We sell towing accessories. Many of our customers have a newer car with a 13-pin socket and an older trailer with a 7-pin plug, and need a short adapter between the two.

1. Volume is 200,000 a year. Factory cost, assembled and tested, is to be no more than €4.00.
2. Vehicle side: the ISO 11446 socket. Its keyed insert takes a plug straight in, on 3.5 mm pins. Three fixed lugs, 4 mm wide and 120° apart, with tips on a 37.6 mm circle in a 41 mm bore, lock the plug by a quarter turn. Its sealing bore is 36.5 mm.
3. Trailer side: the ISO 1724 plug, with a raised lug on top. It needs a socket bore of 36 to 37 mm and 5 mm contacts, six on a 20.6 mm circle round a seventh.
4. All seven lighting circuits pass through, number to number, at 12 V and up to 16 A, with at least 0.6 mm between circuits.
5. One hand must fit it, with no more than 3.5 Nm, and it must withstand that torque. It must be ready to insert whenever it is picked up.
6. The vehicle socket's own sprung lid, dished and about 50 mm inside, must be carried clear without a second hand.
7. People push the trailer's plug in with up to 200 N. Once in, it must not shake out.
8. With no plug in it, the trailer side must cover itself unaided. One finger must open the cover, with 10 N at most, to at least 90°.
9. It lives in road spray: IP54, −40 to +85 °C, 5,000 matings.
10. With the cover shut it may be 70 mm long overall and weigh 100 g, so that it neither sticks out nor drags on the vehicle's socket.
11. The maker moulds plastics and makes small metal parts. It can't mould plastic round metal inserts, and it has no soldering line.

---

**Two faces that don't line up**

The standards fix both ends. On the trailer side, contact 1 sits 10.3 mm from the axis; on the vehicle side its pin sits 5 mm from it. None of the seven circuits runs straight through, so each needs a sideways step that carries 16 A.

A cable would absorb the offset, but not within 70 mm. The bayonet end takes about 19 mm and the socket end about 23 mm. That leaves 28 mm for two cable clamps and a bend. I choose one rigid body.

Inside it, a circuit board is the first idea for the crossing. To conduct as well as 1.7 mm² of brass, a track in 70 µm copper must be about 7 mm wide, and the inner plug pins stand only 6.1 mm apart. The board would also want soldering, and there is no soldering line. Flat brass links, 3.4 × 0.5 mm, riveted at both ends, do the job in a 5.5 mm chamber. The longest path is 12.8 mm: 6.2×10⁻⁸ × 0.0128 / 1.7×10⁻⁶ = 0.47 mΩ, or 0.12 W at 16 A.

Two links need special routes. A straight link 4 would pass 1.7 mm from the centre of plug pin 3 and hit its link, so it bows round. Link 7 must pass the inner pins to reach the centre, so it lies on its own level, 1.7 mm further forward. The smallest gap between circuits is then 0.8 mm.

**The shell turns, the contacts stand still**

The vehicle's key holds the contacts still while the lugs need a quarter turn. A separate locking ring would do it, but that is one more moulding, and anything that lifts the vehicle's lid would have to ride on the ring too. Instead the whole housing turns round a core that holds all the contacts. The hand gets the whole body to grip.

Three grooves on the 40.8 mm barrel draw the adapter in by 7 to 8 mm. A 12° stop lug in a 102° recess of the core ends the turn at 90°. At 3.5 Nm it carries 3.5 / 0.0175 = 200 N on about 5.3 mm², or 38 MPa.

Unplugged, the core could drift, and the key would no longer suit the groove mouths. A sprung finger moulded into the core carries a bump that rests behind a rib of the housing. They overlap by 0.65 mm, with 35° flanks.

**Carrying the vehicle's lid**

The user offers the adapter with its pedestal at nine o'clock and turns it clockwise. A curved wing leads the pedestal and lifts the vehicle's lid on to a disc at the top. The disc is 45.4 mm across, so the 50 mm lid cups it and helps to keep the housing from turning back.

The disc is a separate moulding. Its sunk top and the two tabs in front of the pedestal's pockets would trap a tool that opens along the axis.

**Contacts that survive use**

Positions 1, 3, 4 and 6 are plain brass sleeves with a 5 mm bore. Positions 2, 5 and 7 are split pins in phosphor bronze, spread to 5.3 mm. In a 5.0 mm sleeve each leg bends in by 0.15 mm. With a 3.4 mm waist the force is 3 × 110,000 × 0.48 × 0.15 / 10³ = 24 N. A leg of the full 4.9 mm diameter would be about five times as stiff.

The socket's key stands 4.5 mm ahead of the pins' tips, so a plug held the wrong way round meets the key first.

**A cover that shuts itself**

A push-on cap wouldn't close unaided, so the cover is a hinged lid with a torsion spring. Ten turns of 1.0 mm stainless wire, 8 mm in mean diameter, give about 0.64 N·mm per degree. With 80° of preload the shut lid has 51 N·mm, which is 1.8 N on the gasket, 27.8 mm below the hinge. Over the 153 mm² rim that is 12 kPa, enough to squeeze the softest EPDM sponge by a quarter. Wire of 0.8 mm would leave 5 kPa.

A catch inside the lid drops behind the lug on the trailer's plug, and a notched fork sits astride the plug's neck.

**Keeping spray out**

The pressed contacts and a weld between the core's two carriers close the chamber of the links. An O-ring on the core's nose seals in the vehicle's 36.5 mm bore, squeezed by about 22%; the flange ahead of it is 36.2 mm, so the bore passes over. Between core and housing I leave a 0.15 mm gap, 16 mm long, with no seal, because a seal's drag would mask the detent.

**Processes for 200,000 a year**

All six mouldings are PA6-GF30. In zinc, the housing's tube and barrel alone, about 13 cm³, would weigh 86 g against 18 g, and the 100 g limit would be gone. The mouldings' main walls have 0.6° of draft. Pedestal and wing are cored out from the front. Four jaws form the bayonet, so the groove flanks lean by up to about 30° where the draw needs it, yet stay nearly square at the lug's seat.

The €4.00 decides the metal parts. The 1.4 million plug pins a year are cold headed, not turned. Only the sleeves and split pins, with their bores and slits, are turned. Links are stamped, and circuits 5 and 6 share one link, turned over. Contacts are pressed in after moulding, since the maker can't mould round inserts.

Bought parts are the 3 × 24 mm coiled hinge pin and the 33 × 1.5 mm O-ring.

**Order of assembly**

1. Rivet each plug pin to its link.
2. Press the seven socket contacts into the front carrier in one stroke.
3. Lay on the links, link 7 first, and rivet them; wedges spread the split pins.
4. Fit the O-ring to the rear carrier and grease the turning faces.
5. Push the front carrier into the housing from the front and the rear carrier on from behind, and weld them ultrasonically. The housing is now captive.
6. Stick the gasket into the lid, hook in the spring with its arbor, and drive the hinge pin.
7. Weld on the disc.
8. Test continuity, insulation, turn and lid.

**Check against the brief**

- Cost, €4.00: not costed. Headed pins, stamped links, a shared link and riveting serve it.
- Vehicle side: on nominal sizes the grooves suit the stated lugs, with 0.1 mm a side under the tips and round the barrel; moulding tolerance and swelling must still be set against that. The seal suits bores of 36.4 to 36.6 mm. To be tested in sockets and checked against the standard before tooling.
- Trailer side: six contacts on a 20.6 mm circle round a seventh, as asked: met. The bore is 36.5 to 36.95 mm against 36 to 37 mm. The 0.05 mm left at the mouth is less than moulding tolerance, so this isn't shown; the bore must be drawn smaller, nearer mid-range, before tooling. The place of the plug's lug needs checking.
- Circuits: seven, 0.8 mm apart at least against 0.6 mm, met. Temperature rise at 16 A: to be tested.
- Torque: I estimate 2.3 Nm as the seal enters, and 3.4 Nm with dry ramps. To be tested, as is the strength at 3.5 Nm.
- Ready to insert: the detent's hold depends on friction. To be tested.
- Vehicle's lid lifted with one hand: to be tested.
- Push of 200 N: the core bears on the housing's shoulder over about 43 mm², under 5 MPa. The whole path, and the plug's hold against shaking, are to be tested.
- Cover: 1 N at the fork when shut and 2.3 N wide open, where 10 N is allowed, and the spring shuts it unaided: met. It opens to 102.5° with the disc bare. When the vehicle's lid cups the disc, that lid's rim may stop the cover sooner, so 90° in use is to be tested.
- IP54, temperature and 5,000 matings: to be tested.
- Length: 61.4 mm, from the shroud's nose to the disc's front edge, of 70 mm. Met.
- Mass: estimated at 86 g; to be weighed.

Some weak spots stay open. The lid is light near shut, and play in the hinge takes a little more, so the gasket's pressure is at its low end; the smaller bore will widen the housing's rim, so the rim must be trimmed outside to match, and further if spray gets past. Wide open, the spring reaches 1,190 MPa in plain bending, and 0.64 of its tensile strength with the curvature factor; set and fatigue over 5,000 openings have to be worked out for the wire's grade, and if it falls short, the hinge must be widened for more turns, which the lid's lugs now leave no room for, and the spring wound up further to keep the gasket's pressure. The outer three plug pins leave only 3.2 mm of plastic to the carrier's outside, and the weld ring is 0.65 mm thick beside the long plug pin; first samples get sectioned and checked for cracks there. The rivets of contacts 5 and 6 sit 0.03 mm from their own plug pins, so the riveting punch needs holes for the pins.

design.py (build123d, millimetres) builds the pieces and their assembly, and ends with product, the parts list, where each made piece names the folder of its shop programs. Its other words: bodies: what moves as one, the first standing still; joins: how the copies of a body hold; joints: a tree, each at 0 in the pose drawn; holds_by: the pair that keeps a setting, or hand, or load; flexible: thin and springy; stops: copies that meet at the end of a range; followers: pushed along until they touch; springs: their two ends; order: each copy with the way it comes from, and how far; show: about six seconds of the product at work; stands: false if it is held, hung or bolted down; mounted: what a wall, door or bench holds; limbs: a latch, tab or flap that bends as part of its piece; yearly: how many are made in a year; spec: the ratings, loads, sizes and flows of such a product.

FILE: design.py
"""Short trailer adapter: a 13-pole plug (ISO 11446) behind, a 7-pole socket (ISO 1724) under a sprung lid in front."""
from math import atan, cos, degrees, radians, sin, tan

from build123d import *


# Places along the axis (_X) count from the socket's mouth, heights (_Z) from the axis.
# Angles (_AT) count from +y toward +z, as seen from the front.
DRAFT = 0.6
PLAY, END_PLAY = 0.15, 0.2  # a side, between mouldings that turn on each other
WELD_LAP, WELD_DEPTH = 0.2, 1.2  # shear joints, drawn as moulded: the lap melts in the ultrasonic weld

# Housing: socket tube, collar and bayonet barrel
BORE_R = 18.25  # ISO 1724 socket, at its floor; the draft widens it toward the mouth
LIP_R, FRONT_X = 19.75, -2.5
TUBE_R = 20.35
COLLAR_R, COLLAR_X, COLLAR_BACK_X = 22, -23, -27.4
STEP_R, BARREL_X = 21.4, -28.7
BARREL_R, GROOVE_R, REAR_X = 20.4, 18.7, -43  # ISO 11446 bayonet
GROOVES = 3
# Angle from the top; rear and front flank at the barrel's surface; the slope of each. The floor takes the vehicle's 4 mm lug all along.
# The rear flank, which carries the plug, is square at the seat; the slopes let four jaws draw out
RAMP = [(8, -51, -43.2, 3, 13), (24, -46, -38.1, 6, 23), (40, -41.6, -34.6, 17, 27), (56, -38.9, -32.4, 17, 29),
        (72, -37.1, -31, 11, 22), (88, -35.4, -29.9, 12, 16), (104, -34.1, -29.2, 6, 7), (120, -33.7, -29.1, 2, 2)]
LUG_SEAT_R, MOUTH_W, MOUTH_X, MOUTH_SLOPE = 2.4, 6.2, -41, 31  # the lug enters by the mouth and comes to rest in the seat
NECK_R, SHOULDER_X = 17.1, -26.8  # the core's bearing
STOP_AT, STOP_ARC, STOP_R = 113, 12, 16.9  # lug that ends the quarter turn
DETENT_AT, DETENT_TIP_R = -73.5, 17.45  # rib that the core's finger rests against
TOOTH_H, TOOTH_FLANK, TOOTH_R = 1, 35, 0.3  # the rib, and the bump on the finger
TWIST = 90

# Housing: pedestal, hinge cheeks, wing and eye
PEDESTAL_R, PEDESTAL_X, PEDESTAL_BACK, PEDESTAL_WALL = 17.6, -6, 17.1, 1.6
FLARE_Z, SLANT_Z, SLANT = 27.5, 30.7, 30
CHEEK_IN, CHEEK_OUT, CHEEK_R = 8.1, 12, 3.7
HINGE_X, HINGE_Z = -3.6, 27.8
WINDOW_R, WINDOW_Z, SPOT_D, SPOT_DEPTH = 2.8, 28, 4.6, 0.6
WING_R, WING_CENTRE, WING_WALL = 42, (-15.7, 13.5), 1.4
WING_BACK_X, WING_END_Z = -13, -3.5
BRACE_R, BRACE_CENTRE = 36, (-11, -3)
EYE_AT, EYE_OUT, EYE_D, EYE_HOLE = -51, 23.5, 4.2, 2

# Support disc for the vehicle's lid
DISC_R, DISC_T, DISC_TILT = 22.7, 3.2, 13
DISC_X, DISC_Z = -8.7, 41.2
RECESS_R, RECESS_DEPTH, TAB_T = 16, 1, 1.8
TAB_TIP, TAB_END_X = (4.6, -12.1), 16.3
DIMPLE_ANGLE, DIMPLE_Z, DIMPLE_R, DIMPLE_DEPTH = 71, -6.3, 1.5, 0.25
SPIGOT_R, SPIGOT_X, SPIGOT_H, SPIGOT_T = 7.8, -7.4, 2, 1.2  # locates the disc between the cheeks
TONGUE_L, TONGUE_X = 12, -5.6  # welded to the cheeks

# Lid, as it lies when shut
OPEN = 102.5
LID_R, SKIRT_X, RIM_X, DOME_X, LID_WALL = 22.2, -1.3, 3.2, 8.3, 2.1
DOME_R = 20.2
FORK_W, FORK_Z, FORK_T, FORK_X, SPLAY = 29.6, -20.6, 2.5, -14.4, 8
NOTCH_R, NOTCH_X = 13.5, -6.9
TIP_R, BEND_R, EDGE_R = 1.4, 2.2, 0.7
LUG_R, LUG_IN, LUG_OUT = 5.3, 5.85, 7.85
LUG_FRONT_X = 2.9
CATCH_Z, CATCH_W, CATCH_T, CATCH_L, CATCH_RAMP = -2, 8, 1.6, 13, 30  # drops behind the lug on top of the ISO 1724 plug
GASKET_D, GASKET_HOLE, GASKET_T, LAND_X = 40, 33, 2, 1.5  # the spring squeezes it by a quarter

# Hinge pin and spring
PIN_D, PIN_L, PIN_WALL, PIN_FREE_D = 3, 24, 0.4, 3.35  # ISO 8751, as fitted; between the cheeks it may keep its free size
LUG_HOLE_D = PIN_FREE_D + 0.25
ARBOR_D, ARBOR_L = 6.6, 11  # centres the coil, so that its foot stays hooked
WIRE_D, COIL_R, COIL_PITCH, COILS = 1, 4, 1.02, 10
PRELOAD = 80  # degrees of twist left when the lid is shut: 1 N at the fork, 1.8 N on the gasket
FOOT_L, FOOT_LEAN, KNEE_R, SHIN_L, SHIN_RISE = 2.4, 15, 1.5, 0.6, 10
LEG_L = 6.4  # on the lid
PIT_D, PIT_RIB_W, PIT_RIB_Z = 1.7, 3.6, 21  # a pit in a rib on the tube hooks the spring's foot

# ISO 1724 face: contact 1 at the top once the bayonet is locked
SOCKET_PCR, CONTACT_D = 10.3, 5
WELL_X, WELL_R, PIN_WELL_D, SLEEVE_WELL_D = -6.5, 5.1, 8.4, 7.3
SLEEVE_D, SLEEVE_X, SLEEVE_CHAMFER = 6.4, -8.3, 0.3
SLEEVE_DEPTH, PILOT_D, PILOT_DEPTH, DRILL_POINT = 12, 4.8, 12.6, 140
SPLIT_D, SPREAD = CONTACT_D - 0.1, 0.2  # each leg is spread, and springs back 0.15 in the mating sleeve
SPLIT_X, SLIT_W, SLIT_TURN = -7.5, 0.6, 25
WAIST_D, WAIST_X, WAIST_CONE = 3.4, -12, 2  # makes the legs springy
SLEEVES, SPLIT_PINS = (1, 3, 4, 6), (2, 5, 7)
SOCKET_KEY_W, SOCKET_KEY_X = 3, -3  # meets the plug before any contact does

# ISO 11446 face
PLUG_PCR, PLUG_STEP, DIAMOND = 12, 36, (3.5, 5)
PLUG_PIN_D, PLUG_PIN_X = 3.5, -45
SHROUD_R, NOSE_X, PLUG_KEY = 15.45, -47.3, (3.6, 2)

# Inside the core
FLOOR_X, FLOOR_BACK_X, RIM_R = -21.5, -23.5, BORE_R - PLAY  # front carrier
GATE_FLAT_R = RIM_R - 0.6  # a flat on its rim keeps the gate's vestige off the housing's bore
BASE_X, PLATE_X, BASE_BACK_X = -26.8, -29, -31  # rear carrier
RING_R, SEAM_R, CHAMBER_R = 11.5, 14.55, 15.5  # the rear carrier's wall is welded over a ring on the front carrier
FINGER_ROOT_AT, FINGER_END_AT, FINGER_GAP, SLOT_W, BUMP_OFFSET = -23, 22, 3.5, 1, 3.5
FINGER_ROOT_T, FINGER_T = 1.4, 1  # the finger tapers, so that its tip clears the rear carrier's wall
LINK_T, LINK_W, LINK_BOW = 0.5, 3.4, 4.7
LINK_X, BRIDGE_X = -26.1, -24.4  # link 7 crosses over the others
CHANNEL_PLAY = 0.1  # round link 7 and its plug pin
LINK_HOLE_D, STUD_D, HEAD_D, HEAD_H = 1.5, 1.4, 2.1, 0.4  # a stud on each contact is riveted over its link
WELL_FLOOR_X, SEAT_X, TAIL_D, ROOT_D = -20, -22.2, 3, 3.6
PRESS, LEAD_IN = 0.99, 0.3  # a hole is this share of its socket contact: all contacts are pressed in, and so seal the chamber of the links
ROOT_PRESS = 0.02
BOSS_D, PEG_D, PIN_BOSS_D = 5.4, 2.4, 6.4

# Flange of the rear carrier, which the housing pushes home, and the seal in a groove on its nose
FLANGE_R, FLANGE_BACK_X = 18.1, -44.4
SEAL_BORE, SEAL_CORD = 33, 1.5  # stands proud of the flange: the 36.5 mm sealing bore of the ISO 11446 socket passes over that and squeezes it
SEAL_SEAT_R, SEAL_GROOVE_W, SEAL_LIP_R = 17.1, 1.9, 17.9


def lean(length):
    """What a drafted wall gains over this length."""
    return abs(length) * tan(radians(DRAFT))


def polar(r, angle):
    return r * cos(radians(angle)), r * sin(radians(angle))


def sector(r, start, end):
    """Fan from the origin that covers radius r between two angles."""
    with BuildSketch() as fan:
        Polygon((0, 0), *[polar(1.2 * r, start + (end - start) * i / 3) for i in range(4)], align=None)
    return fan.sketch


def drafted(sketch, from_x, to_x):
    """Prism of a sketch as seen from the front, which narrows by the draft between two places along the axis."""
    with BuildPart() as prism:
        extrude(sketch.sketch, abs(to_x - from_x), dir=(0, 0, 1), taper=DRAFT)
        if to_x < from_x:
            mirror(about=Plane.XY, mode=Mode.REPLACE)
    return Plane.YZ.offset(from_x) * prism.part


def corners(sketch, *points):
    """The sketch's corners at these points."""
    return [sketch.vertices().sort_by_distance((*p, 0))[0] for p in points]


def tooth(tip_r, angle, way):
    """Detent tooth with straight flanks and a round tip; it points outward (way 1) or inward (-1)."""
    point = TOOTH_R / cos(radians(TOOTH_FLANK)) - TOOTH_R
    half, apex, base = (TOOTH_H + point) / tan(radians(TOOTH_FLANK)), (tip_r + way * point, 0), tip_r - way * TOOTH_H
    with BuildSketch() as vee:
        Polygon(apex, (base, way * half), (base, -way * half), align=None)
        fillet(corners(vee, apex), TOOTH_R)
    return vee.sketch.rotate(Axis.Z, angle)


SOCKET = {n: polar(SOCKET_PCR, 150 - 60 * n) for n in range(1, 7)} | {7: (0, 0)}
PLUG = {1: (0, DIAMOND[1]), 2: (DIAMOND[0], 0), 3: (0, -DIAMOND[1]), 4: (-DIAMOND[0], 0)}
PLUG |= {n: polar(PLUG_PCR, 90 + PLUG_STEP * (8 - n)) for n in (5, 6, 7)}

UNDERSIDE = Plane.XY.rotated((-90, 0, 0))  # along the axis, radius downward
DISC = Location((DISC_X, 0, DISC_Z), (0, -DISC_TILT, 0))
HINGE = Vector(HINGE_X, 0, HINGE_Z)
COIL_ANGLE = 360 * COILS + OPEN - SHIN_RISE
COIL_L = COIL_PITCH * COIL_ANGLE / 360
PAD_Z = HINGE_Z - COIL_R - WIRE_D / 2
KNEE_ANGLE = 90 + FOOT_LEAN - SHIN_RISE


def heading(angle):
    """Direction square to the hinge, at this angle above the axis."""
    return Vector(cos(radians(angle)), 0, sin(radians(angle)))


COIL_START = HINGE + heading(SHIN_RISE - 90) * COIL_R - Vector(0, COIL_L / 2, 0)
KNEE_END = COIL_START - heading(SHIN_RISE) * SHIN_L
KNEE_CENTRE = KNEE_END + heading(SHIN_RISE - 90) * KNEE_R
KNEE_START = KNEE_CENTRE - heading(FOOT_LEAN) * KNEE_R
FOOT_WAY = heading(90 + FOOT_LEAN)
FOOT_TIP = KNEE_START - FOOT_WAY * FOOT_L
PIT = FOOT_TIP + heading(FOOT_LEAN) * WIRE_D / 2 - Vector(PIT_D / 2, 0, WIRE_D / 2)  # the foot bears on its front wall
COIL_END = HINGE + heading(OPEN - 90) * COIL_R + Vector(0, COIL_L / 2, 0)
LEG_TIP = COIL_END + heading(OPEN) * LEG_L


def pedestal_round(inset):
    """The pedestal's round back: upright, then square to the tilted disc."""
    with BuildPart() as form:
        for z in (0, FLARE_Z, DISC_Z):
            flare = max(z - FLARE_Z, 0) * tan(radians(DISC_TILT))
            with BuildSketch(Plane.XY.offset(z)), Locations((PEDESTAL_X, 0)):
                Ellipse(PEDESTAL_BACK + flare - inset, PEDESTAL_R + 0.1 - inset)
        loft(ruled=True)
    return form.part


def bayonet_groove():
    """One ramp, from its mouth to the lug's seat a quarter turn on."""
    low, high = GROOVE_R - 0.5, BARREL_R + 0.3

    def flank(x, slope):
        return [(x + (BARREL_R - r) * tan(radians(slope)), r) for r in (low, high)]

    with BuildPart() as groove:
        for angle, rear, front, rear_slope, front_slope in RAMP:
            with BuildSketch(Plane.XZ.rotated((angle, 0, 0))):
                Polygon(*flank(rear, rear_slope)[::-1], *flank(front, -front_slope), align=None)
        loft()
        with Locations(Rot(angle, 0, 0) * Pos((rear + front) / 2, 0, (low + high) / 2)):
            Cone(*[r for r, _ in flank(LUG_SEAT_R, -rear_slope)], high - low)
        with BuildSketch(Plane.YZ.offset(MOUTH_X).rotated((angle - TWIST, 0, 0))):
            Polygon(*flank(-MOUTH_W / 2, MOUTH_SLOPE)[::-1], *flank(MOUTH_W / 2, -MOUTH_SLOPE), align=None)
        extrude(amount=REAR_X - MOUTH_X - 1)
        with BuildSketch(Plane.YZ):
            Circle(GROOVE_R)
        extrude(amount=2 * REAR_X, mode=Mode.SUBTRACT)
    return groove.part


def pedestal():
    """Pedestal with the hinge cheeks, wing and eye. The wing lifts the vehicle's lid on to the disc as the adapter is turned."""
    with BuildPart() as outline:  # what bounds them behind: the saddle, the round back and the wing's flat back
        with BuildSketch(UNDERSIDE):
            Polygon((COLLAR_X, 0), (PEDESTAL_X, 0), (PEDESTAL_X, COLLAR_R + lean(PEDESTAL_X - COLLAR_X)), (COLLAR_X, COLLAR_R), align=None)
        revolve(axis=Axis.X)
        add(pedestal_round(0))
        with Locations((PEDESTAL_X - 0.5, 0, 0)):
            Box(20, 100, 100, align=(Align.MIN, Align.CENTER, Align.CENTER))
        with Locations((WING_BACK_X, 0, 0)):
            Box(20, 50, 100, align=(Align.MIN, Align.MIN, Align.CENTER))
    with BuildPart() as pockets:  # either side of the hinge cheeks
        with BuildSketch(mode=Mode.PRIVATE) as gaps:
            width = PEDESTAL_R - PEDESTAL_WALL - CHEEK_OUT
            Rectangle(2 * CHEEK_IN, 2 * DISC_Z, align=(Align.CENTER, Align.MIN))
            with GridLocations(2 * CHEEK_OUT + width, 0, 2, 1):
                Rectangle(width, 2 * DISC_Z, align=(Align.CENTER, Align.MIN))
        add(drafted(gaps, HINGE_X + CHEEK_R + 0.1, BARREL_X))
        with BuildPart(mode=Mode.INTERSECT):
            add(pedestal_round(PEDESTAL_WALL))
            with Locations((PEDESTAL_X, 0, 0)):
                Box(20, 100, 100, align=(Align.MIN, Align.CENTER, Align.CENTER))
        with BuildSketch(mode=Mode.PRIVATE) as rib, Locations((PIT.Y, PIT_RIB_Z)):
            Rectangle(PIT_RIB_W, PIT_RIB_Z / 2, align=(Align.CENTER, Align.MAX))
        add(drafted(rib, BARREL_X, FRONT_X), mode=Mode.SUBTRACT)

    with BuildPart() as block:
        with BuildSketch(mode=Mode.PRIVATE) as face:
            with Locations(WING_CENTRE):
                Circle(WING_R)
            with Locations((0, WING_END_Z)):
                Rectangle(WING_R, DISC_Z - WING_END_Z, align=Align.MIN, mode=Mode.INTERSECT)
            fillet(corners(face, (PEDESTAL_R, WING_END_Z)), 0.6)
            Rectangle(2 * PEDESTAL_R, DISC_Z, align=(Align.CENTER, Align.MIN))
            SlotCenterPoint(polar(EYE_OUT - 3, EYE_AT), polar(EYE_OUT, EYE_AT), EYE_D)
            offset(amount=lean(COLLAR_BACK_X - FRONT_X), kind=Kind.INTERSECTION)
        add(drafted(face, COLLAR_BACK_X, FRONT_X))
        fillet(block.edges().group_by(Axis.X)[-1], 0.4)
        add(outline, mode=Mode.INTERSECT)
        split(bisect_by=Plane(DISC).offset(-DISC_T), keep=Keep.BOTTOM)
        split(bisect_by=Plane((FRONT_X, 0, SLANT_Z), z_dir=heading(SLANT)), keep=Keep.BOTTOM)
        # Hinge cheeks, and the windows that the pin goes in by
        with BuildSketch(Plane.XZ), Locations((HINGE_X - 1, HINGE_Z)):
            SlotCenterToCenter(2, 2 * CHEEK_R)
        extrude(amount=CHEEK_OUT + 1, both=True)
        add(pockets, mode=Mode.SUBTRACT)
        for side in (-1, 1):
            with BuildSketch(Plane.XZ.offset(side * (PEDESTAL_R - 1))), Locations((HINGE_X + WINDOW_R, WINDOW_Z)):
                SlotCenterToCenter(2 * WINDOW_R, 2 * WINDOW_R)
            extrude(amount=2, both=True, mode=Mode.SUBTRACT)
        with Locations(Plane.XZ.offset(CHEEK_OUT)), Locations((HINGE_X, HINGE_Z)):
            CounterBoreHole(PIN_D / 2, SPOT_D / 2, SPOT_DEPTH, PIN_L + 1)
        # Hollows of the wing, either side of its brace, and the eye's hole
        with BuildSketch(mode=Mode.PRIVATE) as hollows:
            with Locations(WING_CENTRE):
                Circle(WING_R - WING_WALL)
            with BuildSketch(mode=Mode.SUBTRACT):
                with Locations(BRACE_CENTRE):
                    Circle(BRACE_R + WING_WALL / 2)
                    Circle(BRACE_R - WING_WALL / 2, mode=Mode.SUBTRACT)
                Circle(TUBE_R + 0.1)
            with Locations((PEDESTAL_R, WING_END_Z + PEDESTAL_WALL)):
                Rectangle(WING_R, WING_R, align=Align.MIN, mode=Mode.INTERSECT)
            fillet(hollows.vertices(), 0.6)
        add(drafted(hollows, FRONT_X, WING_BACK_X + PEDESTAL_WALL), mode=Mode.SUBTRACT)
        with BuildSketch(mode=Mode.PRIVATE) as holes:
            Circle(BORE_R + 0.7)
            with Locations(polar(EYE_OUT, EYE_AT)):
                Circle(EYE_HOLE / 2)
        add(drafted(holes, FRONT_X, BARREL_X), mode=Mode.SUBTRACT)
    return block.part


def make_housing():
    with BuildPart() as housing:
        add(pedestal())
        # Socket tube, collar and barrel
        with BuildSketch(UNDERSIDE) as wall:
            mouth, root = (0, BORE_R + lean(FLOOR_X)), (COLLAR_X, TUBE_R + lean(COLLAR_X - FRONT_X))
            Polygon(mouth, (0, LIP_R), (FRONT_X, LIP_R + lean(FRONT_X)), (FRONT_X, TUBE_R), root, (COLLAR_X, COLLAR_R),
                    (COLLAR_BACK_X, COLLAR_R - lean(COLLAR_BACK_X - COLLAR_X)), (COLLAR_BACK_X, STEP_R),
                    (BARREL_X, STEP_R - lean(BARREL_X - COLLAR_BACK_X)), (BARREL_X, BARREL_R), (REAR_X, BARREL_R),
                    (REAR_X, NECK_R + lean(REAR_X - SHOULDER_X)), (SHOULDER_X, NECK_R), (SHOULDER_X, BORE_R - lean(SHOULDER_X - FLOOR_X)), align=None)
            fillet(corners(wall, root), 0.8)
            fillet(corners(wall, mouth, (0, LIP_R), (REAR_X, BARREL_R)), 0.3)
            fillet(corners(wall, (REAR_X, NECK_R)), 0.2)
            chamfer(corners(wall, (FRONT_X, TUBE_R)), 0.3)
        revolve(axis=Axis.X)
        groove = bayonet_groove()
        for i in range(GROOVES):
            add(groove.rotate(Axis.X, 360 * i / GROOVES), mode=Mode.SUBTRACT)
        # Stop lug and detent rib on the shoulder
        with BuildSketch(Plane.YZ.offset(SHOULDER_X)):
            add(sector(BORE_R, STOP_AT - STOP_ARC / 2, STOP_AT + STOP_ARC / 2))
            add(tooth(DETENT_TIP_R, DETENT_AT, -1))
            Circle(LIP_R, mode=Mode.INTERSECT)
            Circle(STOP_R, mode=Mode.SUBTRACT)
        extrude(amount=FLOOR_X - 0.5 - SHOULDER_X, taper=DRAFT)
        # Pit for the spring's foot
        with BuildSketch(Plane(PIT)):
            Circle(PIT_D / 2)
        extrude(amount=FOOT_L, mode=Mode.SUBTRACT)
    return housing.part


def make_disc():
    tip_x, tip_z = TAB_TIP
    with BuildPart() as disc:
        # Two pointed tabs carry the pedestal's round on in front
        with BuildSketch(Plane.XY.offset(-DISC_T)):
            Circle(PEDESTAL_R)
            Circle(PEDESTAL_R - TAB_T, mode=Mode.SUBTRACT)
        extrude(amount=tip_z, taper=DRAFT)
        with BuildSketch(Plane.XZ) as tab:
            Polygon(TAB_TIP, (TAB_END_X, -DISC_T), (tip_x + (tip_z + DISC_T) * tan(radians(SLANT - DISC_TILT)), -DISC_T), align=None)
            fillet(corners(tab, TAB_TIP), 0.3)
        extrude(amount=DISC_R, both=True, mode=Mode.INTERSECT)
        with Locations(*[(*polar(PEDESTAL_R + DIMPLE_R - DIMPLE_DEPTH, side * DIMPLE_ANGLE), DIMPLE_Z) for side in (-1, 1)]):
            Sphere(DIMPLE_R, mode=Mode.SUBTRACT)
        # Plate with its sunk top
        with BuildSketch(Plane.XZ) as plate:
            Polygon((0, -DISC_T), (DISC_R, -DISC_T), (DISC_R - lean(DISC_T), 0), (RECESS_R, 0), (RECESS_R - 0.2, -RECESS_DEPTH), (0, -RECESS_DEPTH), align=None)
            fillet(corners(plate, (DISC_R, 0), (RECESS_R, 0)), 0.4)
        revolve(axis=Axis.Z)
        with BuildSketch(Plane.XY.offset(-DISC_T)), Locations((SPIGOT_X, 0)):
            Circle(SPIGOT_R)
            Circle(SPIGOT_R - SPIGOT_T, mode=Mode.SUBTRACT)
        extrude(amount=-SPIGOT_H, taper=DRAFT)
        # Two tongues are the shear joint with the cheeks
        across = CHEEK_IN - lean(DISC_X + TONGUE_X) + WELD_LAP - SPIGOT_T / 2
        with BuildSketch(Plane.XY.offset(-DISC_T)):
            for side in (-1, 1):
                with Locations((TONGUE_X, side * across)):
                    Rectangle(TONGUE_L, SPIGOT_T, rotation=side * DRAFT)
        extrude(amount=-WELD_DEPTH)
    return disc.part


def fork_z(x, outer):
    """Height of the fork's inner or outer face at x."""
    return FORK_Z + (x - SKIRT_X) * tan(radians(SPLAY)) - FORK_T * outer

def make_lid():
    with BuildPart() as fork:  # drops behind the trailer's plug, astride its neck
        with BuildSketch(Plane.XZ) as side:
            knee = (RIM_X, fork_z(RIM_X, True))
            Polygon((SKIRT_X, 0), (SKIRT_X, FORK_Z), (FORK_X, fork_z(FORK_X, False)), (FORK_X, fork_z(FORK_X, True)), knee, (RIM_X, 0), align=None)
            fillet(corners(side, knee), BEND_R)
        extrude(amount=FORK_W, both=True)
        with BuildSketch() as plan:
            narrow = FORK_W / 2 - lean(RIM_X - FORK_X)
            Polygon((FORK_X, -FORK_W / 2), (RIM_X, -narrow), (RIM_X, narrow), (FORK_X, FORK_W / 2), align=None)
            with Locations((NOTCH_X - NOTCH_R, 0)):
                Circle(NOTCH_R, mode=Mode.SUBTRACT)
            fillet(plan.vertices().group_by(Axis.X)[0], TIP_R)
        extrude(amount=-2 * LID_R, mode=Mode.INTERSECT)
        outside = fork.faces().filter_by(lambda f: f.normal_at().dot(heading(-45)) > 0.5)
        fillet([e for e in outside.edges() if outside.edges().count(e) == 1 and e.center().Z < -1], EDGE_R)
    with BuildPart() as lugs:
        with BuildSketch(Plane.XZ):
            with BuildLine():
                over = CenterArc((HINGE_X, HINGE_Z), LUG_R, 30, 238)
                Polyline(over @ 1, (SKIRT_X, HINGE_Z - LUG_R - 0.1), (SKIRT_X, BORE_R), (LUG_FRONT_X, BORE_R),
                         (LUG_FRONT_X, PAD_Z + 2), over @ 0)
            make_face()
        extrude(amount=LUG_OUT, both=True)
        with BuildSketch(Plane.YZ.offset(HINGE_X)), GridLocations(LUG_IN + LUG_OUT, 0, 2, 1):
            Rectangle(LUG_OUT - LUG_IN, 2 * DISC_Z)
        extrude(amount=2 * LUG_R, both=True, taper=DRAFT, mode=Mode.INTERSECT)
        rounds = lugs.faces().filter_by(GeomType.CYLINDER).edges()
        fillet([e for e in rounds if e.bounding_box().size.Y < 1], 0.5)
    with BuildPart() as hollow:  # with the gasket's land, and the catch, whose ramp the plug's lug lifts
        with BuildSketch(mode=Mode.PRIVATE) as tee, Locations((0, CATCH_Z)):
            Rectangle(CATCH_W, CATCH_T, align=(Align.CENTER, Align.MAX))
            Rectangle(CATCH_T, CATCH_L, align=(Align.CENTER, Align.MAX))
        ramp = Plane((SKIRT_X, 0, CATCH_Z - CATCH_T), z_dir=heading(CATCH_RAMP))
        catch = split(drafted(tee, DOME_X, SKIRT_X), ramp, mode=Mode.PRIVATE)
        with BuildSketch():
            with BuildLine():
                land_r, skirt_r = GASKET_HOLE / 2, GASKET_D / 2 + 0.1
                inner = Polyline((DOME_X - LID_WALL, 0), (SKIRT_X, 0), (SKIRT_X, skirt_r + 0.1), (LAND_X, skirt_r),
                                 (LAND_X, land_r), (LAND_X + 1.3, land_r - 0.3))
                TangentArc(inner @ 0, inner @ 1, tangent=(0, 1))
            make_face()
        revolve(axis=Axis.X)
        add(catch, mode=Mode.SUBTRACT)
    with BuildPart() as lid:
        with BuildSketch() as dome:
            with BuildLine():
                Polyline((SKIRT_X, 0), (SKIRT_X, LID_R), (RIM_X, LID_R - lean(RIM_X - SKIRT_X)), (RIM_X, DOME_R))
                TangentArc((DOME_X, 0), (RIM_X, DOME_R), tangent=(0, 1))
                Line((DOME_X, 0), (SKIRT_X, 0))
            make_face()
            fillet(corners(dome, (RIM_X, LID_R)), 2 * EDGE_R)
            fillet(corners(dome, (SKIRT_X, LID_R)), EDGE_R)
        revolve(axis=Axis.X)
        add(fork)
        add(lugs)
        # Pad for the spring's leg
        with BuildSketch(Plane.YZ.offset(SKIRT_X)), Locations((0, PAD_Z)):
            Rectangle(2 * LUG_IN + 1, PAD_Z - BORE_R, align=(Align.CENTER, Align.MAX))
        extrude(amount=LUG_FRONT_X - SKIRT_X, taper=DRAFT)
        add(hollow, mode=Mode.SUBTRACT)
        with BuildSketch(Plane.YZ.offset(SKIRT_X)), Locations((0, FORK_Z + 0.3)):
            RectangleRounded(FORK_W - 2 * LID_WALL, 8, 1, align=(Align.CENTER, Align.MIN))
        extrude(amount=RIM_X - LID_WALL - SKIRT_X, taper=DRAFT, mode=Mode.SUBTRACT)
        with Locations(Plane.XZ), Locations((HINGE_X, HINGE_Z)):
            Cylinder(LUG_HOLE_D / 2, PIN_L, mode=Mode.SUBTRACT)
    return lid.part


def make_gasket():
    with BuildPart() as gasket:
        with BuildSketch():
            Circle(GASKET_D / 2)
            Circle(GASKET_HOLE / 2, mode=Mode.SUBTRACT)
        extrude(amount=GASKET_T)
    return gasket.part


def make_spring():
    with BuildPart() as spring:
        with BuildLine():
            Line(FOOT_TIP, KNEE_START)
            TangentArc(KNEE_START, KNEE_END, tangent=FOOT_WAY)
            Line(KNEE_END, COIL_START)
            coil = Plane(HINGE - Vector(0, COIL_L / 2, 0), x_dir=heading(SHIN_RISE - 90), z_dir=(0, 1, 0))
            add(coil * Edge.make_helix(COIL_PITCH, COIL_L, COIL_R, lefthand=True))
            Line(COIL_END, LEG_TIP)
        with BuildSketch(Plane(FOOT_TIP, z_dir=FOOT_WAY)):
            Circle(WIRE_D / 2)
        sweep(is_frenet=True)
    return spring.part


def make_hinge_pin():  # coiled spring pin, ISO 8751: the light kind, which is made for plastics
    with BuildPart() as pin:
        Cylinder(PIN_D / 2, PIN_L)
        chamfer(pin.edges().filter_by(GeomType.CIRCLE), PIN_WALL / 2)
        Cylinder(PIN_D / 2 - PIN_WALL, PIN_L, mode=Mode.SUBTRACT)
    return pin.part


def make_arbor():  # the pin enters at its wider end
    with BuildPart() as arbor:
        with BuildSketch(Plane.XZ):
            outer, inner = ARBOR_D / 2, LUG_HOLE_D / 2
            Polygon((inner + lean(ARBOR_L), 0), (outer, 0), (outer - lean(ARBOR_L), ARBOR_L), (inner, ARBOR_L), align=None)
        revolve(axis=Axis.Z)
    return arbor.part


# The pieces of the core have their axis along z, and z is the place along the adapter.
FINGER_R = DETENT_TIP_R - PLAY
BUMP_AT = DETENT_AT + TWIST - BUMP_OFFSET
RING_X = LINK_X + LINK_T + HEAD_H
STUD_L = (LINK_HOLE_D ** 2 * LINK_T + HEAD_D ** 2 * HEAD_H) / STUD_D ** 2


def cone(r, x):
    """Lead-in at the mouth of a hole."""
    return (r + LEAD_IN / 2, x), (r, x - LEAD_IN)


def make_front_carrier():  # the ISO 1724 insert
    rim_x = SHOULDER_X + END_PLAY
    with BuildPart() as carrier:
        # Floor, the rim that runs in the housing and takes the horn, and the ring of the weld
        with BuildSketch(Plane.XZ) as floor:
            Polygon((0, FLOOR_X), (RIM_R, FLOOR_X), (RIM_R - lean(rim_x - FLOOR_X), rim_x), (CHAMBER_R + 0.1, rim_x), (CHAMBER_R + 0.05, FLOOR_BACK_X),
                    (SEAM_R, FLOOR_BACK_X), (SEAM_R, RING_X), (RING_R, RING_X), (RING_R - 0.1, FLOOR_BACK_X), (0, FLOOR_BACK_X), align=None)
            chamfer(corners(floor, (SEAM_R, RING_X)), WELD_LAP)
        revolve(axis=Axis.Z)
        # Flat for the gate
        split(bisect_by=Plane((0, GATE_FLAT_R, FLOOR_X), z_dir=(0, *polar(1, -DRAFT))), keep=Keep.BOTTOM)
        # Arcs that clear the housing's stop lug and detent rib; a gap and a slot that free the detent finger; its bump
        for inner, outer, start, end in ((STOP_R - PLAY, BORE_R, STOP_AT - STOP_ARC / 2, STOP_AT + TWIST + STOP_ARC / 2),
                                         (FINGER_R, BORE_R, DETENT_AT - 5, DETENT_AT + TWIST + 5),
                                         (FINGER_R - FINGER_T - SLOT_W, BORE_R, FINGER_END_AT - FINGER_GAP, FINGER_END_AT)):
            with BuildSketch(Plane.XZ.rotated((0, 0, start))):
                slope = lean(rim_x - FLOOR_X)
                Polygon((inner, FLOOR_X), (outer, FLOOR_X), (outer + slope, rim_x), (inner - slope, rim_x), align=None)
            revolve(axis=Axis.Z, revolution_arc=end - start, mode=Mode.SUBTRACT)
        with BuildSketch(Plane.XY.offset(FLOOR_X)):
            with BuildLine(mode=Mode.PRIVATE) as slot:
                mid_r = FINGER_R - SLOT_W / 2
                RadiusArc(polar(mid_r - FINGER_T, FINGER_END_AT - FINGER_GAP), polar(mid_r - FINGER_ROOT_T, FINGER_ROOT_AT), mid_r - FINGER_T)
            SlotArc(slot.edge(), SLOT_W)
        extrude(amount=rim_x - FLOOR_X, taper=-DRAFT, mode=Mode.SUBTRACT)
        with BuildSketch(Plane.XY.offset(FLOOR_X)):
            add(tooth(RIM_R, BUMP_AT, 1))
        extrude(amount=rim_x - FLOOR_X, taper=DRAFT)
        # Seven collared wells
        with BuildSketch(Plane.XY.offset(FLOOR_X)) as cluster:
            with Locations(*SOCKET.values()):
                Circle(WELL_R + lean(WELL_X - FLOOR_X))
            RegularPolygon(SOCKET_PCR, 6, rotation=90)
            fillet(corners(cluster, *[polar(SOCKET_PCR, 60 * i) for i in range(6)]), 1)
        extrude(amount=WELL_X - FLOOR_X, taper=DRAFT)
        with BuildSketch(Plane.XY.offset(FLOOR_X)), Locations((0, 0.2 - RIM_R)):
            Rectangle(SOCKET_KEY_W, RIM_R - SOCKET_PCR - SLEEVE_WELL_D / 2 - 1, align=(Align.CENTER, Align.MIN))
        extrude(amount=SOCKET_KEY_X - FLOOR_X, taper=DRAFT)
        chamfer(carrier.edges().group_by(Axis.Z)[-1], 0.7)
        # The links lie on bosses. Pegs, the ring and the floor back the plug pins' heads; link 7 has a channel
        with BuildSketch(Plane.XY.offset(FLOOR_BACK_X)), Locations(*[SOCKET[n] for n in range(1, 7)]):
            Circle(BOSS_D / 2)
        extrude(amount=LINK_X + LINK_T - FLOOR_BACK_X)
        with BuildSketch(Plane.XY.offset(RING_X)), Locations(PLUG[5], PLUG[6]):
            Circle(LINK_W / 2)
        extrude(amount=-LINK_T, mode=Mode.SUBTRACT)
        with BuildSketch(Plane.XY.offset(FLOOR_BACK_X)), Locations(*[PLUG[n] for n in range(1, 5)]):
            Circle(PEG_D / 2)
        extrude(amount=RING_X - FLOOR_BACK_X)
        with BuildSketch(Plane.XY.offset(FLOOR_BACK_X)):
            add(link_outline(7, CHANNEL_PLAY))
            with Locations(PLUG[7]):
                Circle(ROOT_D / 2 + CHANNEL_PLAY)
        extrude(amount=LINK_X - FLOOR_BACK_X, mode=Mode.SUBTRACT)
        with BuildSketch(Plane.XY.offset(FLOOR_BACK_X)):
            Circle(BOSS_D / 2)
        extrude(amount=BRIDGE_X + LINK_T - FLOOR_BACK_X)
        # Each well ends in a tight seat for the contact's shoulder and tail, with a cone before each
        seat, neck = PRESS * SLEEVE_D / 2, PRESS * TAIL_D / 2
        for n, at in SOCKET.items():
            well = (SLEEVE_WELL_D if n in SLEEVES else PIN_WELL_D) / 2
            with BuildSketch(Plane(at, x_dir=(1, 0, 0), z_dir=(0, -1, 0))):
                Polygon((0, WELL_X), (well + 0.4, WELL_X), (well, WELL_X - 0.5), (well - lean(WELL_FLOOR_X - WELL_X), WELL_FLOOR_X),
                        *cone(seat, WELL_FLOOR_X), (seat, SEAT_X), *cone(neck, SEAT_X), (neck, LINK_X), (0, LINK_X), align=None)
            revolve(axis=Axis(at, (0, 0, 1)), mode=Mode.SUBTRACT)
    return carrier.part


def link_outline(n, margin=0):
    """Link n between its plug pin and its socket contact. Link 4 bows round plug pin 3."""
    with BuildLine() as path:
        if n == 4:
            ThreePointArc(PLUG[n], (-LINK_BOW, -DIAMOND[1]), SOCKET[n])
        else:
            Line(PLUG[n], SOCKET[n])
    with BuildSketch() as outline:
        SlotArc(path.edge(), LINK_W + 2 * margin)
    return outline.sketch


def make_link(n):
    with BuildPart() as link:
        with BuildSketch():
            add(link_outline(n))
            with Locations(PLUG[n], SOCKET[n]):
                Circle(LINK_HOLE_D / 2, mode=Mode.SUBTRACT)
        extrude(amount=LINK_T)
    return link.part


def make_rear_carrier():  # the ISO 11446 plug
    flange_x, shroud_out, lip_x = REAR_X - END_PLAY, NECK_R - PLAY, FLANGE_BACK_X - SEAL_GROOVE_W
    with BuildPart() as carrier:
        # Shroud, flange, the seal's groove, and the wall round the links; the room over the wall traps the weld's flash
        with BuildSketch(Plane.XZ) as cup:
            mouth, wall_r, wall_x = (SHROUD_R + lean(NOSE_X - BASE_BACK_X), NOSE_X), SEAM_R - WELD_LAP, RING_X + WELD_LAP + WELD_DEPTH
            Polygon((0, PLATE_X), (wall_r - lean(wall_x - PLATE_X), PLATE_X), (wall_r, wall_x), (CHAMBER_R - lean(wall_x - BASE_X), wall_x),
                    (CHAMBER_R, BASE_X), (shroud_out, BASE_X), (shroud_out + lean(flange_x - BASE_X), flange_x), (FLANGE_R, flange_x),
                    (FLANGE_R, FLANGE_BACK_X + 0.1), (SEAL_SEAT_R, FLANGE_BACK_X), (SEAL_SEAT_R, lip_x), (SEAL_LIP_R, lip_x - 0.1),
                    (SEAL_LIP_R, NOSE_X), mouth, (SHROUD_R, BASE_BACK_X), (0, BASE_BACK_X), align=None)
            fillet(corners(cup, (SHROUD_R, BASE_BACK_X), (shroud_out, BASE_X), mouth), 0.4)
            fillet(corners(cup, (SEAL_LIP_R, NOSE_X)), 0.7)
        revolve(axis=Axis.Z)
        # Key between the empty places 12 and 13
        with BuildSketch(Plane.XY.offset(NOSE_X + 1)), Locations((0, PLUG_KEY[1] - SHROUD_R)):
            Rectangle(PLUG_KEY[0], PLUG_KEY[1] + 0.5, align=(Align.CENTER, Align.MAX))
        extrude(amount=BASE_BACK_X - NOSE_X - 1, taper=-DRAFT)
        # Bosses grip the plug pins
        with BuildSketch(Plane.XY.offset(PLATE_X)):
            Polygon(*[PLUG[n] for n in (4, 3, 2, 1)], align=None)
            offset(amount=PIN_BOSS_D / 2)
            with BuildLine(mode=Mode.PRIVATE) as row:
                ThreePointArc(PLUG[5], PLUG[6], PLUG[7])
            SlotArc(row.edge(), PIN_BOSS_D)
        extrude(amount=BASE_X - PLATE_X)
        with Locations(*[(*at, BASE_X) for at in PLUG.values()]):
            CounterSinkHole((ROOT_D - ROOT_PRESS) / 2, (ROOT_D + LEAD_IN) / 2, BASE_X - BASE_BACK_X, 60)
    return carrier.part


def rivet(face_x, way, riveted):
    """Half outline of a stud, from its shoulder at face_x to its end: riveted over the link, or straight as made."""
    if not riveted:
        steps = [(STUD_D, 0), (STUD_D, STUD_L), (0, STUD_L)]
    else:
        steps = [(LINK_HOLE_D, 0), (LINK_HOLE_D, LINK_T), (HEAD_D, LINK_T), (HEAD_D, LINK_T + HEAD_H), (0, LINK_T + HEAD_H)]
    return [(d / 2, face_x + way * length) for d, length in steps]


def tail(level, riveted):
    """Half outline of a socket contact, from the end of its stud to its shoulder."""
    return [*rivet(level + LINK_T, -1, riveted)[::-1], (TAIL_D / 2, level + LINK_T), (TAIL_D / 2, SEAT_X), (SLEEVE_D / 2, SEAT_X)]


def make_sleeve(riveted=True):
    with BuildPart() as sleeve:
        with BuildSketch(Plane.XZ) as half:
            reamed, drilled = SLEEVE_X - SLEEVE_DEPTH, SLEEVE_X - PILOT_DEPTH
            Polygon(*tail(LINK_X, riveted), (SLEEVE_D / 2, SLEEVE_X), (CONTACT_D / 2, SLEEVE_X), (CONTACT_D / 2, reamed), (PILOT_D / 2, reamed),
                    (PILOT_D / 2, drilled), (0, drilled - PILOT_D / 2 / tan(radians(DRILL_POINT / 2))), align=None)
            chamfer(corners(half, (CONTACT_D / 2, SLEEVE_X)), SLEEVE_CHAMFER)
        revolve(axis=Axis.Z)
    return sleeve.part


def make_split_pin(level=LINK_X, riveted=True):
    r, waist = SPLIT_D / 2, WAIST_D / 2
    with BuildPart() as leg:  # with a domed tip
        with BuildSketch(Plane.XZ):
            with BuildLine():
                shank = Polyline((0, SPLIT_X), (0, WELL_FLOOR_X - 1), (waist, WELL_FLOOR_X - 1), (waist, WAIST_X - WAIST_CONE), (r, WAIST_X), (r, SPLIT_X - r))
                TangentArc(shank @ 1, shank @ 0, tangent=(0, 1))
            make_face()
        revolve(axis=Axis.Z)
        split(bisect_by=Plane.ZX.offset(SLIT_W / 2))
    with BuildPart() as pin:
        splay = degrees(atan(SPREAD / (SPLIT_X - r - WELL_FLOOR_X))) if riveted else 0
        add(leg.part.rotate(Axis((0, 0, WELL_FLOOR_X), (-1, 0, 0)), splay))
        mirror(about=Plane.XZ)
        with BuildSketch(Plane.XZ):
            Polygon(*tail(level, riveted), (SLEEVE_D / 2, WELL_FLOOR_X), (0, WELL_FLOOR_X), align=None)
        revolve(axis=Axis.Z)
    return pin.part


def make_centre_pin():
    return make_split_pin(BRIDGE_X)


def make_plug_pin(level=LINK_X, riveted=True):  # its root is thicker, so that the working length passes the hole freely
    r, root = PLUG_PIN_D / 2, ROOT_D / 2
    with BuildPart() as pin:
        with BuildSketch(Plane.XZ):
            with BuildLine():
                shank = Polyline((0, PLUG_PIN_X), *rivet(level, 1, riveted)[::-1], (root, level), (root, BASE_BACK_X),
                                 (r, BASE_BACK_X - LEAD_IN), (r, PLUG_PIN_X + r))
                TangentArc(shank @ 1, shank @ 0, tangent=(0, -1))
            make_face()
        revolve(axis=Axis.Z)
    return pin.part


def make_long_plug_pin():
    return make_plug_pin(BRIDGE_X)


def make_seal():  # O-ring, as stretched on to its seat
    with BuildPart() as seal:
        Torus(SEAL_SEAT_R + SEAL_CORD / 2, SEAL_CORD / 2)
    return seal.part


BODY = Pos(0, 0, COLLAR_R)
CORE = BODY * Plane.YZ.location * Rot(0, 0, -TWIST)  # unplugged, the core rests a quarter turn from locked
LID = BODY * Pos(HINGE) * Rot(0, -OPEN, 0) * Pos(-HINGE)

if __name__ == "__main__":
    sleeve, split_pin, plug_pin, short_link = make_sleeve(), make_split_pin(), make_plug_pin(), make_link(5)
    slit = Rot(0, 0, TWIST + SLIT_TURN)
    assembly = Compound(children=[
        BODY * make_housing(),  # Housing-1
        BODY * DISC * make_disc(),  # Support disc-1
        LID * make_lid(),  # Lid-1
        LID * Plane.YZ.offset(LAND_X - GASKET_T).location * make_gasket(),  # Lid gasket-1
        BODY * Pos(HINGE) * Rot(90, 0, 0) * make_hinge_pin(),  # Hinge pin-1
        BODY * Pos(HINGE) * Pos(0, -ARBOR_L / 2, 0) * Rot(-90, 0, 0) * make_arbor(),  # Spring arbor-1
        BODY * make_spring(),  # Lid spring-1
        CORE * make_front_carrier(),  # Front carrier-1
        CORE * make_rear_carrier(),  # Rear carrier-1
        CORE * Pos(0, 0, FLANGE_BACK_X - SEAL_GROOVE_W / 2) * make_seal(),  # Plug seal-1
        *[CORE * Pos(SOCKET[n]) * sleeve for n in SLEEVES],  # Socket sleeve
        *[CORE * Pos(SOCKET[n]) * slit * split_pin for n in SPLIT_PINS[:2]],  # Split pin
        CORE * slit * make_centre_pin(),  # Centre pin-1
        *[CORE * Pos(PLUG[n]) * plug_pin for n in range(1, 7)],  # Plug pin
        CORE * Pos(PLUG[7]) * make_long_plug_pin(),  # Long plug pin-1
        CORE * Pos(0, 0, LINK_X) * make_link(1),  # Left indicator link-1
        CORE * Pos(0, 0, LINK_X) * make_link(2),  # Fog light link-1
        CORE * Pos(0, 0, LINK_X) * make_link(3),  # Earth link-1
        CORE * Pos(0, 0, LINK_X) * make_link(4),  # Right indicator link-1
        CORE * Pos(0, 0, LINK_X) * short_link,  # Short link-1
        CORE * Pos(0, 0, LINK_X + LINK_T) * Rot(180, 0, 0) * short_link,  # Short link-2
        CORE * Pos(0, 0, BRIDGE_X) * make_link(7),  # Centre link-1
    ])


def world(place, *point):
    return [round(v, 3) for v in (place * Pos(*point)).position]


LINKS = {1: "Left indicator link-1", 2: "Fog light link-1", 3: "Earth link-1", 4: "Right indicator link-1", 5: "Short link-1", 6: "Short link-2", 7: "Centre link-1"}
CONTACTS = {n: f"Socket sleeve-{i}" for i, n in enumerate(SLEEVES, 1)} | {2: "Split pin-1", 5: "Split pin-2", 7: "Centre pin-1"}
PLUG_PINS = {n: f"Plug pin-{n}" for n in range(1, 7)} | {7: "Long plug pin-1"}
NYLON = {"material": "PA6-GF30", "finish": "#3a3a3d plastic"}
RIVETED = {"material": "brass C260", "finish": "nickel", "set": True}
SPRUNG = {"material": "phosphor bronze", "finish": "nickel", "set": True}
STRIP = {"material": "brass C260", "finish": "tin"}
FORWARD, BACKWARD = [1, 0, 0], [-1, 0, 0]

product = {
    "name": "Trailer adapter, 13-pin socket to 7-pin plug",
    "yearly": 200000,

    "pieces": {
        "Housing": {"folder": "housing", **NYLON},
        "Support disc": {"folder": "support_disc", **NYLON},
        "Lid": {"folder": "lid", **NYLON},
        "Lid gasket": {"folder": "lid_gasket", "material": "foam", "finish": "black rubber"},  # self-adhesive closed-cell EPDM sponge, the softest grade (12 kPa at a quarter)
        "Hinge pin": {"bought": "coiled spring pin ISO 8751 3 x 24, light duty, stainless", "material": "stainless spring steel 301", "finish": "blackened steel", "grams": 0.6, "flexible": True},
        "Spring arbor": {"folder": "spring_arbor", **NYLON},
        "Lid spring": {"folder": "lid_spring", "material": "stainless spring steel 301", "finish": "stainless steel", "flexible": True},
        "Front carrier": {"folder": "front_carrier", **NYLON},
        "Rear carrier": {"folder": "rear_carrier", **NYLON},
        "Plug seal": {"bought": f"ORING {SEAL_BORE}x{SEAL_CORD}", "material": "rubber EPDM"},
        "Socket sleeve": {"folder": "socket_sleeve", **RIVETED},
        "Split pin": {"folder": "split_pin", **SPRUNG},
        "Centre pin": {"folder": "centre_pin", **SPRUNG},
        "Plug pin": {"folder": "plug_pin", **RIVETED},
        "Long plug pin": {"folder": "long_plug_pin", **RIVETED},
        **{name[:-2]: {"folder": name[:-2].lower().replace(" ", "_"), **STRIP} for name in LINKS.values()},
    },
    "bodies": {
        "housing": ["Housing-1", "Support disc-1", "Hinge pin-1", "Spring arbor-1", "Lid spring-1"],
        "lid": ["Lid-1", "Lid gasket-1"],
        "core": ["Front carrier-1", "Rear carrier-1", "Plug seal-1", *PLUG_PINS.values(), *LINKS.values(), *CONTACTS.values()],
    },
    "joins": [
        ["Support disc-1", "Housing-1", "weld"],  # ultrasonic
        ["Hinge pin-1", "Housing-1", "press"],
        ["Lid gasket-1", "Lid-1", "glue"],
        ["Front carrier-1", "Rear carrier-1", "weld"],  # ultrasonic, by a ring horn round the wells
        *[[CONTACTS[n], "Front carrier-1", "press"] for n in LINKS],
        *[[PLUG_PINS[n], "Rear carrier-1", "press"] for n in LINKS],
        *[[ends[n], LINKS[n], "stake"] for n in LINKS for ends in (PLUG_PINS, CONTACTS)],
    ],
    "joints": [
        {"name": "lid", "type": "hinge", "on": "housing", "moves": "lid", "at": world(BODY, HINGE), "axis": [0, -1, 0], "range": [-OPEN, 0], "holds_by": "posed"},
        {"name": "twist", "type": "hinge", "on": "housing", "moves": "core", "at": world(BODY, 0, 0, 0), "axis": FORWARD, "range": [0, TWIST],
         "holds_by": ["Front carrier-1", "Housing-1"]},  # the detent, when unplugged; once locked, the vehicle's lugs and lid hold the housing
    ],
    # The box holds the free two thirds of the finger, which turn about its root
    "limbs": [{"name": "detent", "of": "Front carrier-1", "box": [[FINGER_R - FINGER_T - SLOT_W, -4.4, SHOULDER_X], [BORE_R, 5.8, FLOOR_X + 0.1]],
               "at": world(CORE, *polar(FINGER_R - FINGER_ROOT_T / 2, FINGER_ROOT_AT), FLOOR_BACK_X), "axis": FORWARD, "range": [0, 3.8]}],
    "followers": [{"joint": "detent", "between": ["detent", "Housing-1"], "toward": -1}],
    "stops": [
        {"joint": "lid", "at": -OPEN, "between": ["Lid gasket-1", "Housing-1"]},
        {"joint": "lid", "at": 0, "between": ["Lid-1", "Support disc-1"]},
        {"joint": "twist", "at": 0, "between": ["Front carrier-1", "Housing-1"]},
        {"joint": "twist", "at": TWIST, "between": ["Front carrier-1", "Housing-1"]},
    ],
    "springs": [{"copy": "Lid spring-1", "from": ["housing", world(BODY, FOOT_TIP)], "to": ["lid", world(BODY, LEG_TIP)]}],
    "order": [
        # The bare contacts are pressed into the front carrier in one stroke; the links, each with its plug pin, are riveted on in another
        *[{"group": f"pin {n}", "steps": [
            {"put": [PLUG_PINS[n]]},
            {"put": [LINKS[n]], "from": FORWARD, "travel": 3}]} for n in LINKS],
        {"group": "insert", "steps": [
            {"put": ["Front carrier-1"]},
            {"put": list(CONTACTS.values()), "from": FORWARD, "travel": 25},
            *[{"put": [f"@pin {n}"], "from": BACKWARD, "travel": 25} for n in (7, 1, 2, 3, 4, 5, 6)]]},
        {"group": "plug", "steps": [
            {"put": ["Rear carrier-1"]},
            {"put": ["Plug seal-1"], "from": BACKWARD, "travel": 6}]},
        {"group": "spring", "steps": [
            {"put": ["Lid spring-1"]},
            {"put": ["Spring arbor-1"], "from": [0, -1, 0], "travel": 14}]},
        {"group": "lid", "steps": [
            {"put": ["Lid-1"]},
            {"put": ["Lid gasket-1"], "from": list(heading(OPEN - 180)), "travel": 20}]},
        {"put": ["Housing-1"]},
        {"put": ["@insert"], "from": FORWARD, "travel": 50},
        {"put": ["@plug"], "from": BACKWARD, "travel": 30},
        {"put": ["@spring"], "from": list(FOOT_WAY), "travel": 30},
        {"put": ["@lid"], "from": FORWARD, "travel": 20},
        {"put": ["Hinge pin-1"], "from": [0, -1, 0], "travel": 32},
        {"put": ["Support disc-1"], "from": list(heading(90 + DISC_TILT)), "travel": 15},
    ],
    "show": [
        {"move": {"twist": TWIST}, "seconds": 1.5},
        {"move": {"lid": -OPEN}, "seconds": 1},
        {"move": {"lid": 0}, "seconds": 1.8},
        {"move": {"twist": 0}, "seconds": 1.5},
    ],
    "stands": False,
    "mounted": ["Housing-1"],
    "spec": {"volts": 12, "watts": 192, "ip": 54,
             "loads": [{"on": "Front carrier-1", "newtons": 200, "way": BACKWARD}, {"joint": "twist", "newton_metres": 3.5}]},
}
